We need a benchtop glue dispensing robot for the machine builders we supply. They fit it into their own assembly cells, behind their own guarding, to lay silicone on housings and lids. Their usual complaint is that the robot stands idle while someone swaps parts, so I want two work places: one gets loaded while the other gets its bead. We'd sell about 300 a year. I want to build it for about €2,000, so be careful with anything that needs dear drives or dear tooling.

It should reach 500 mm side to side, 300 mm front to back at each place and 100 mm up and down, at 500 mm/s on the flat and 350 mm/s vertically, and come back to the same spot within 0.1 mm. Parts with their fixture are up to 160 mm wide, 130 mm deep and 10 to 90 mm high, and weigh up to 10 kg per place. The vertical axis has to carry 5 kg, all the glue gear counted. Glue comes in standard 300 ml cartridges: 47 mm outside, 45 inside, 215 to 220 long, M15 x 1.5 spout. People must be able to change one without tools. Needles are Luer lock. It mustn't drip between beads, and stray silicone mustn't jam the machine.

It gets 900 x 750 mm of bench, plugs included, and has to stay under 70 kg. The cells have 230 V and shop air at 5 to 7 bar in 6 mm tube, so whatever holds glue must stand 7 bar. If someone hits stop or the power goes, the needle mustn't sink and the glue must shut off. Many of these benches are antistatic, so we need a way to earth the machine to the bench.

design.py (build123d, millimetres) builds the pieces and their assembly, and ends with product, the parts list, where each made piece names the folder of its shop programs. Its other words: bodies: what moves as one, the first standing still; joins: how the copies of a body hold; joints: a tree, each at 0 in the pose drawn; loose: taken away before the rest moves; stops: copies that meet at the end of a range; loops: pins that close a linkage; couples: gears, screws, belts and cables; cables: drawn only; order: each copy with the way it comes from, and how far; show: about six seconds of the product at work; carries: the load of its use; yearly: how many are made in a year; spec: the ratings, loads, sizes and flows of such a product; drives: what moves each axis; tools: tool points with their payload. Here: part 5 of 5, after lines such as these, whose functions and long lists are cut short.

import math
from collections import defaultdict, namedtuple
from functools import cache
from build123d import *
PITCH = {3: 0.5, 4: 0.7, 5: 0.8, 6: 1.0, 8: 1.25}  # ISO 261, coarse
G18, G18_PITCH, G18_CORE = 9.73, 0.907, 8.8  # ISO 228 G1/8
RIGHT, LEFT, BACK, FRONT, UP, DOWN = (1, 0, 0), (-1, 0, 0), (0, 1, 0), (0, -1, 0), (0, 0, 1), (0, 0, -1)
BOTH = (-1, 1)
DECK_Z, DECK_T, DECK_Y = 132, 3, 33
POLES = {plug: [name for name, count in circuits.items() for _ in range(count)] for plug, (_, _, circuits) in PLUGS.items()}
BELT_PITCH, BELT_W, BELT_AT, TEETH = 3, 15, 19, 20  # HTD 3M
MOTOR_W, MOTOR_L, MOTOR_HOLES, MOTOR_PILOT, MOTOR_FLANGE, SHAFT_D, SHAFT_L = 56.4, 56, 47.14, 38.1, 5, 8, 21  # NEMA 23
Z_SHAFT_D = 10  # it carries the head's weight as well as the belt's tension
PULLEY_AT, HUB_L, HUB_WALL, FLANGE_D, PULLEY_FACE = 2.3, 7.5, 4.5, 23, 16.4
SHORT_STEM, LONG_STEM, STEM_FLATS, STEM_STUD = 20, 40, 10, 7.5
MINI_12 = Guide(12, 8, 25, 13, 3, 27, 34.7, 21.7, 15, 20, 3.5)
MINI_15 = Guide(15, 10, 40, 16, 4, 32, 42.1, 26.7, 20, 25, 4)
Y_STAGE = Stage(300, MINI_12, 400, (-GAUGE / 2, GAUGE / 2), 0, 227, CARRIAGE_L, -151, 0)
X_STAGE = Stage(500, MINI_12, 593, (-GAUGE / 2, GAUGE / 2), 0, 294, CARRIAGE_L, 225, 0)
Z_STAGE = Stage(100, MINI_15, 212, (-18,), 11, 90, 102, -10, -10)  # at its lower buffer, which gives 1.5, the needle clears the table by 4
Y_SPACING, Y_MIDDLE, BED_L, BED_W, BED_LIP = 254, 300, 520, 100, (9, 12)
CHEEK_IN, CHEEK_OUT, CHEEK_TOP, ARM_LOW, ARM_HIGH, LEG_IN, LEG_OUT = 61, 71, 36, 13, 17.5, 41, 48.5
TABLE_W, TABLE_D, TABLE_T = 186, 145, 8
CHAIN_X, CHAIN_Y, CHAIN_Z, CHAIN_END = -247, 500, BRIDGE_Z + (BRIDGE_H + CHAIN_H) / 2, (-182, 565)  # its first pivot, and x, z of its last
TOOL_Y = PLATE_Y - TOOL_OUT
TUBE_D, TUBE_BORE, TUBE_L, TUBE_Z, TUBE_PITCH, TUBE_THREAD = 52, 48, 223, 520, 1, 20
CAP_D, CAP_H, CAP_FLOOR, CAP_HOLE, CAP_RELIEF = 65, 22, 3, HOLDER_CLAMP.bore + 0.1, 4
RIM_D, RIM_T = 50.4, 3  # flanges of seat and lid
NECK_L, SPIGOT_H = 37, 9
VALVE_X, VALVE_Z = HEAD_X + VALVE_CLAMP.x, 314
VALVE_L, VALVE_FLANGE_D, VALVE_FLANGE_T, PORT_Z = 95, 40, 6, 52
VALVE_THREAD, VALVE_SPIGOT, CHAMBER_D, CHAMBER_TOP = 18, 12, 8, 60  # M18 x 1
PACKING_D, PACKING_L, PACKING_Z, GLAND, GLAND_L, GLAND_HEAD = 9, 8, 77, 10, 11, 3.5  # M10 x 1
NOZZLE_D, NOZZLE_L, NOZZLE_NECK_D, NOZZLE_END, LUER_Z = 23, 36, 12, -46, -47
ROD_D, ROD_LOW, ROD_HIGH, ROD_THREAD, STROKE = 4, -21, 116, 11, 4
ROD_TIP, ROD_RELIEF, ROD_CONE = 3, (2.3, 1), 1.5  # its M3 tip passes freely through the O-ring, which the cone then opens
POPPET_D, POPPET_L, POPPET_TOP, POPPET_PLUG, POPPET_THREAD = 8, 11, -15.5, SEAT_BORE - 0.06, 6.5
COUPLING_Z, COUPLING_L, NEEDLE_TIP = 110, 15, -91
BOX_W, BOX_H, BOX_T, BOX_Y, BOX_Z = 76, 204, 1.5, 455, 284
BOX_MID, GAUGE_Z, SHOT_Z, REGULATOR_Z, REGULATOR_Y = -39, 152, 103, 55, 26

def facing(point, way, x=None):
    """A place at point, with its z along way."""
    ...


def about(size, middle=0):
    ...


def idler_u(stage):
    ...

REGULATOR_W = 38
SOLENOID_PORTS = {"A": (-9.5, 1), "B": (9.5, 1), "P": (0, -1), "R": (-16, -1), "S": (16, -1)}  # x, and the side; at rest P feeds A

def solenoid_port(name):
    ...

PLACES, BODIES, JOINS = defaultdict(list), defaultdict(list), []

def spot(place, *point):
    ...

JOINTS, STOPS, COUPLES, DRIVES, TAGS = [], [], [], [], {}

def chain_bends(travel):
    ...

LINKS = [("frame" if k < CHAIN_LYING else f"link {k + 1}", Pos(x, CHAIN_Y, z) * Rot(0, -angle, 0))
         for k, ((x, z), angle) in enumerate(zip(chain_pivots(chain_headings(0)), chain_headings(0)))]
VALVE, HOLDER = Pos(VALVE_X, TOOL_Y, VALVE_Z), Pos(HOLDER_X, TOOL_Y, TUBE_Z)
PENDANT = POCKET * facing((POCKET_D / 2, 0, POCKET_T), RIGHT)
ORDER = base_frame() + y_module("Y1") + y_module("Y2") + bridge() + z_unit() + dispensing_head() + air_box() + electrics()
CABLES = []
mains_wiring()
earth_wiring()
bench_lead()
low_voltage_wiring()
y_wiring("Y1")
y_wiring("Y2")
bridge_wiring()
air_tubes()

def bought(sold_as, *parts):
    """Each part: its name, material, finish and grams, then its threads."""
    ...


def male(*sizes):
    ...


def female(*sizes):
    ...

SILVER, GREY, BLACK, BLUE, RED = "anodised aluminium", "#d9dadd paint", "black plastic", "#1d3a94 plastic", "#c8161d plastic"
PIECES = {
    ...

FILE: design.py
    **bought("sintered silencer G1/8", ("Silencer", "brass", "brass", 7, male(G18, G18_PITCH, -6, 0))),
    **bought("in-line hand valve 3/2 that vents its outlet, push-in, 4 mm", ("Hand valve", "PBT", BLACK, 20), ("Hand valve collars", "acetal", BLUE, 0.4)),
    **bought("pressure gauge 40, 0-1 MPa, back entry", ("Gauge case", "steel", "chrome", 60, male(40, 1, -9, 0)), ("Gauge dial", "aluminium", "white paint", 3),
             ("Gauge pointer", "aluminium", "black paint", 0.2), ("Gauge window", "acrylic", "clear", 2)),
    **bought("ring nut M40 x 1", ("Gauge nut", "brass", "nickel", 9, female(40, 1, 0, 4))),
    **bought("air pressure regulator G1/8, relieving, 0.05-0.7 MPa", ("Regulator knob", "acetal", BLACK, 12),
             ("Regulator body", "aluminium", "aluminium", 150, male(30, 1.5, -BOX_T, 8),
              *[female(G18, G18_PITCH, -8, 0, facing((0, s * REGULATOR_W / 2, -REGULATOR_Y), (0, s, 0))) for s in BOTH])),
    **bought("panel ring nut M30 x 1.5", ("Regulator nut", "acetal", BLACK, 3, female(30, 1.5, 0, 6))),
    **bought("solenoid valve 5/2 G1/8, spring return, 24 V 3 W", ("Solenoid coil", "PA6", BLACK, 50),
             ("Solenoid body", "aluminium", "aluminium", 70, *[female(G18, G18_PITCH, -8, 0, solenoid_port(port)) for port in SOLENOID_PORTS])),
}
for name, shaft_d in (("Pulley", SHAFT_D), ("Z pulley", Z_SHAFT_D)):
    tapped = [female(3, 0.5, shaft_d / 2, shaft_d / 2 + HUB_WALL, facing((0, 0, HUB_L / 2), way)) for way in (RIGHT, BACK)]
    PIECES |= bought(f"timing pulley round-tooth 3 mm, 20 teeth, 15 belt, bore {shaft_d}", (name, "aluminium", "aluminium", 14, *tapped))
for count in map(len, POLES.values()):
    PIECES |= bought(f"JST XH header and plug, {count} poles, 3 A", (f"Board plug {count}", "PA6", "white plastic", count / 4))
for size, grams in ((MINI_12, 34), (MINI_15, 59)):
    tapped = [female(3, 0.5, size.top - size.deep, size.top, Pos(u, v)) for u in about(size.along) for v in about(size.across)]
    PIECES |= bought(f"ball carriage for profile rail, miniature {size.width}", (f"Guide block {size.width}", "bearing steel", "ground steel", grams, *tapped))
for kind, stage, grams_per_mm in (("X", X_STAGE, 0.65), ("Y", Y_STAGE, 0.65), ("Z", Z_STAGE, 1.06)):
    length = round(2 * (stage.motor - idler_u(stage)) + TEETH * BELT_PITCH)
    PIECES |= bought(f"profile rail, miniature {stage.guide.width}, {stage.rail_l} long", (f"{kind} rail", "bearing steel", "ground steel", round(grams_per_mm * stage.rail_l)))
    PIECES |= bought(f"timing belt round-tooth 3 mm, 15 wide, open, {length} long", (f"{kind} belt", "rubber", "black rubber", round(0.033 * length)))
    PIECES[f"{kind} belt"]["flexible"] = True
for name, threads in {
        "Holder tube": [male(TUBE_D, TUBE_PITCH, 0, TUBE_THREAD), male(TUBE_D, TUBE_PITCH, TUBE_L - TUBE_THREAD, TUBE_L)],
        "Holder cap": [female(TUBE_D, TUBE_PITCH, CAP_FLOOR + CAP_RELIEF, CAP_H)],
        "Valve body": [male(VALVE_THREAD, 1, -VALVE_SPIGOT, -3), female(GLAND, 1, VALVE_L - GLAND_L - 1, VALVE_L)],
        "Valve nozzle": [female(VALVE_THREAD, 1, 2 - VALVE_SPIGOT, 0)],
        "Valve gland": [male(GLAND, 1, 0, GLAND_L - 2)],
        "Valve rod": [male(ROD_TIP, PITCH[ROD_TIP], ROD_LOW, POPPET_TOP - ROD_RELIEF[1]), male(ROD_D, PITCH[ROD_D], ROD_HIGH - ROD_THREAD, ROD_HIGH)],
        "Valve poppet": [female(ROD_TIP, PITCH[ROD_TIP], -POPPET_THREAD, 0)],
        "Short buffer stem": [male(4, 0.7, -STEM_STUD, -1.5)],
        "Long buffer stem": [male(4, 0.7, -STEM_STUD, -1.5)]}.items():
    PIECES[name]["threads"] = threads


def show():
    now, moves, side = dict.fromkeys(("X", "Y1", "Y2", "Z", "valve"), 0), [], 60

    def go(seconds, **to):
        start, count = dict(now), max(1, round(abs(to.get("X", now["X"]) - now["X"]) / 8))
        for k in range(1, count + 1):
            now.update({name: round(start[name] + (value - start[name]) * k / count, 3) for name, value in to.items()})
            links = {name: round(bent - chain_bends(0)[name], 3) for name, bent in chain_bends(now["X"]).items()}
            moves.append({"move": now | links, "seconds": round(seconds / count, 4), "steady": True})

    y = TOOL_Y - Y_MIDDLE - Y_STAGE.stands - side / 2
    go(0.2, X=X_STAGE.stands - X_STAGE.travel / 2)
    for table, other, s in (("Y1", "Y2", -1), ("Y2", "Y1", 1)):
        x = s * Y_SPACING / 2 - VALVE_X - side / 2
        go(0.8, X=x, **{table: y, other: 0})
        go(0.35, Z=DECK_Z + CHEEK_TOP + TABLE_T + 8 - VALVE_Z - NEEDLE_TIP)
        go(0.1, valve=STROKE)
        for across, along in ((side, 0), (side, side), (0, side), (0, 0)):
            go(0.3, X=x + across, **{table: y + along})
        go(0.1, valve=0)
        go(0.35, Z=30)
    go(0.5, X=X_STAGE.stands + X_STAGE.travel / 2, Y2=0)
    go(1, X=0, Z=0)
    return moves


product = {
    "name": "Twin-table benchtop glue dispensing robot",
    "yearly": 300,
    "pieces": PIECES,
    "bodies": dict(BODIES),
    "joins": JOINS,
    "joints": JOINTS + [
        {"name": "valve", "type": "slide", "on": "Z", "moves": "valve", "at": spot(VALVE, 0, 0, PACKING_Z), "axis": list(DOWN), "range": [0, STROKE]},
        {"name": "pendant", "type": "slide", "on": "frame", "moves": "pendant", "at": spot(PENDANT, 0, 0, 0), "axis": list(UP), "range": [0, 40], "loose": True}],
    "stops": STOPS + [{"joint": "valve", "at": 0, "between": ["Valve poppet-1", "Valve seat-1"]},
                      {"joint": "valve", "at": STROKE, "between": ["Cylinder piston-1", "Cylinder body-1"]}],
    "couples": COUPLES,
    "drives": DRIVES + [{"joint": "valve", "by": ["Cylinder body-1", "Cylinder piston-1"], "rated": 42, "peak": 57, "speed": 100}],  # at 5 bar, less 43 for the spring
    "tools": [{"on": "Tool plate-1", "at": spot(VALVE, 0, 0, NEEDLE_TIP), "payload_kg": 5}] + [
        {"on": f"Table-{k}", "at": spot(place, 0, 0, TABLE_T), "payload_kg": 10} for k, place in enumerate(PLACES["Table"], 1)],
    "loops": [{"between": [LINKS[-1][0], "X"], "at": [CHAIN_END[0], CHAIN_Y, CHAIN_END[1]], "axis": list(FRONT)}],
    # 230 V 2 A: fused inlet (4 A), two-pole rocker, filter, supply.
    # Earth: from the inlet to its own nut on the tray's stud, and by leads to the supply, the frame, the pan, the nose panel and the bridge.
    # 24 V 14.6 A: two 1.5 mm2 leads from the supply to the fuse holder. The 3 A fuse feeds the board (1.5 A with its loads) and the stop relay's second contact, by 0.5 mm2.
    # The 10 A fuse feeds its first contact (30 A), the strip and, by 1 mm2 each, the drivers, which draw 1.9 A each at 2.8 A a phase.
    # 5 V 1 A and 3.3 V: made on the board, for the drivers' inputs, the pendant and the controller.
    # Motors X, Y1, Y2, Z (2.8 A): a 4.2 A driver each, 4 x 0.75 mm2; step, direction and enable come from the board's plug of that name.
    # X's cables rise in the left post; Z's go on through the beam and the drag chain, beside the three air tubes.
    # Z brake (0.4 A) and solenoid valve (0.13 A): low-side switches on the board, fed by the second contact through a 1 A fuse. Fan (0.08 A): plug "power".
    # Home sensors (15 mA, 3 cores each), start, reset, purge and shot buttons, pedal: inputs of the board. The steppers have no encoders.
    # Stop button: one contact breaks the relay's coil, the other tells the board. The relay cuts the drives; its second contact drops the brake
    # and shuts the valve at the same moment, as the drivers' capacitors don't reach that circuit.
    "cables": CABLES,
    "order": ORDER,
    "show": show(),
    "carries": [{"on": [table], "newtons": 100} for table in ("Table-1", "Table-2")] + [{"on": ["Tool plate-1"], "newtons": 50}],
    "spec": {"grams": 63000,
             "volts": 230, "watts": 350,
             "loads": [{"in": vessel, "bar": 7} for vessel in ("Holder tube-1", "Valve body-1")],
             "flows": [{"of": "silicone", "bar": 5, "in": spot(HOLDER, 0, 0, -RIM_T - NECK_L / 2), "out": spot(VALVE, 0, 0, NOZZLE_END + 9),
                        "open": {"valve": STROKE}, "shut": {"valve": 0}}]},
}
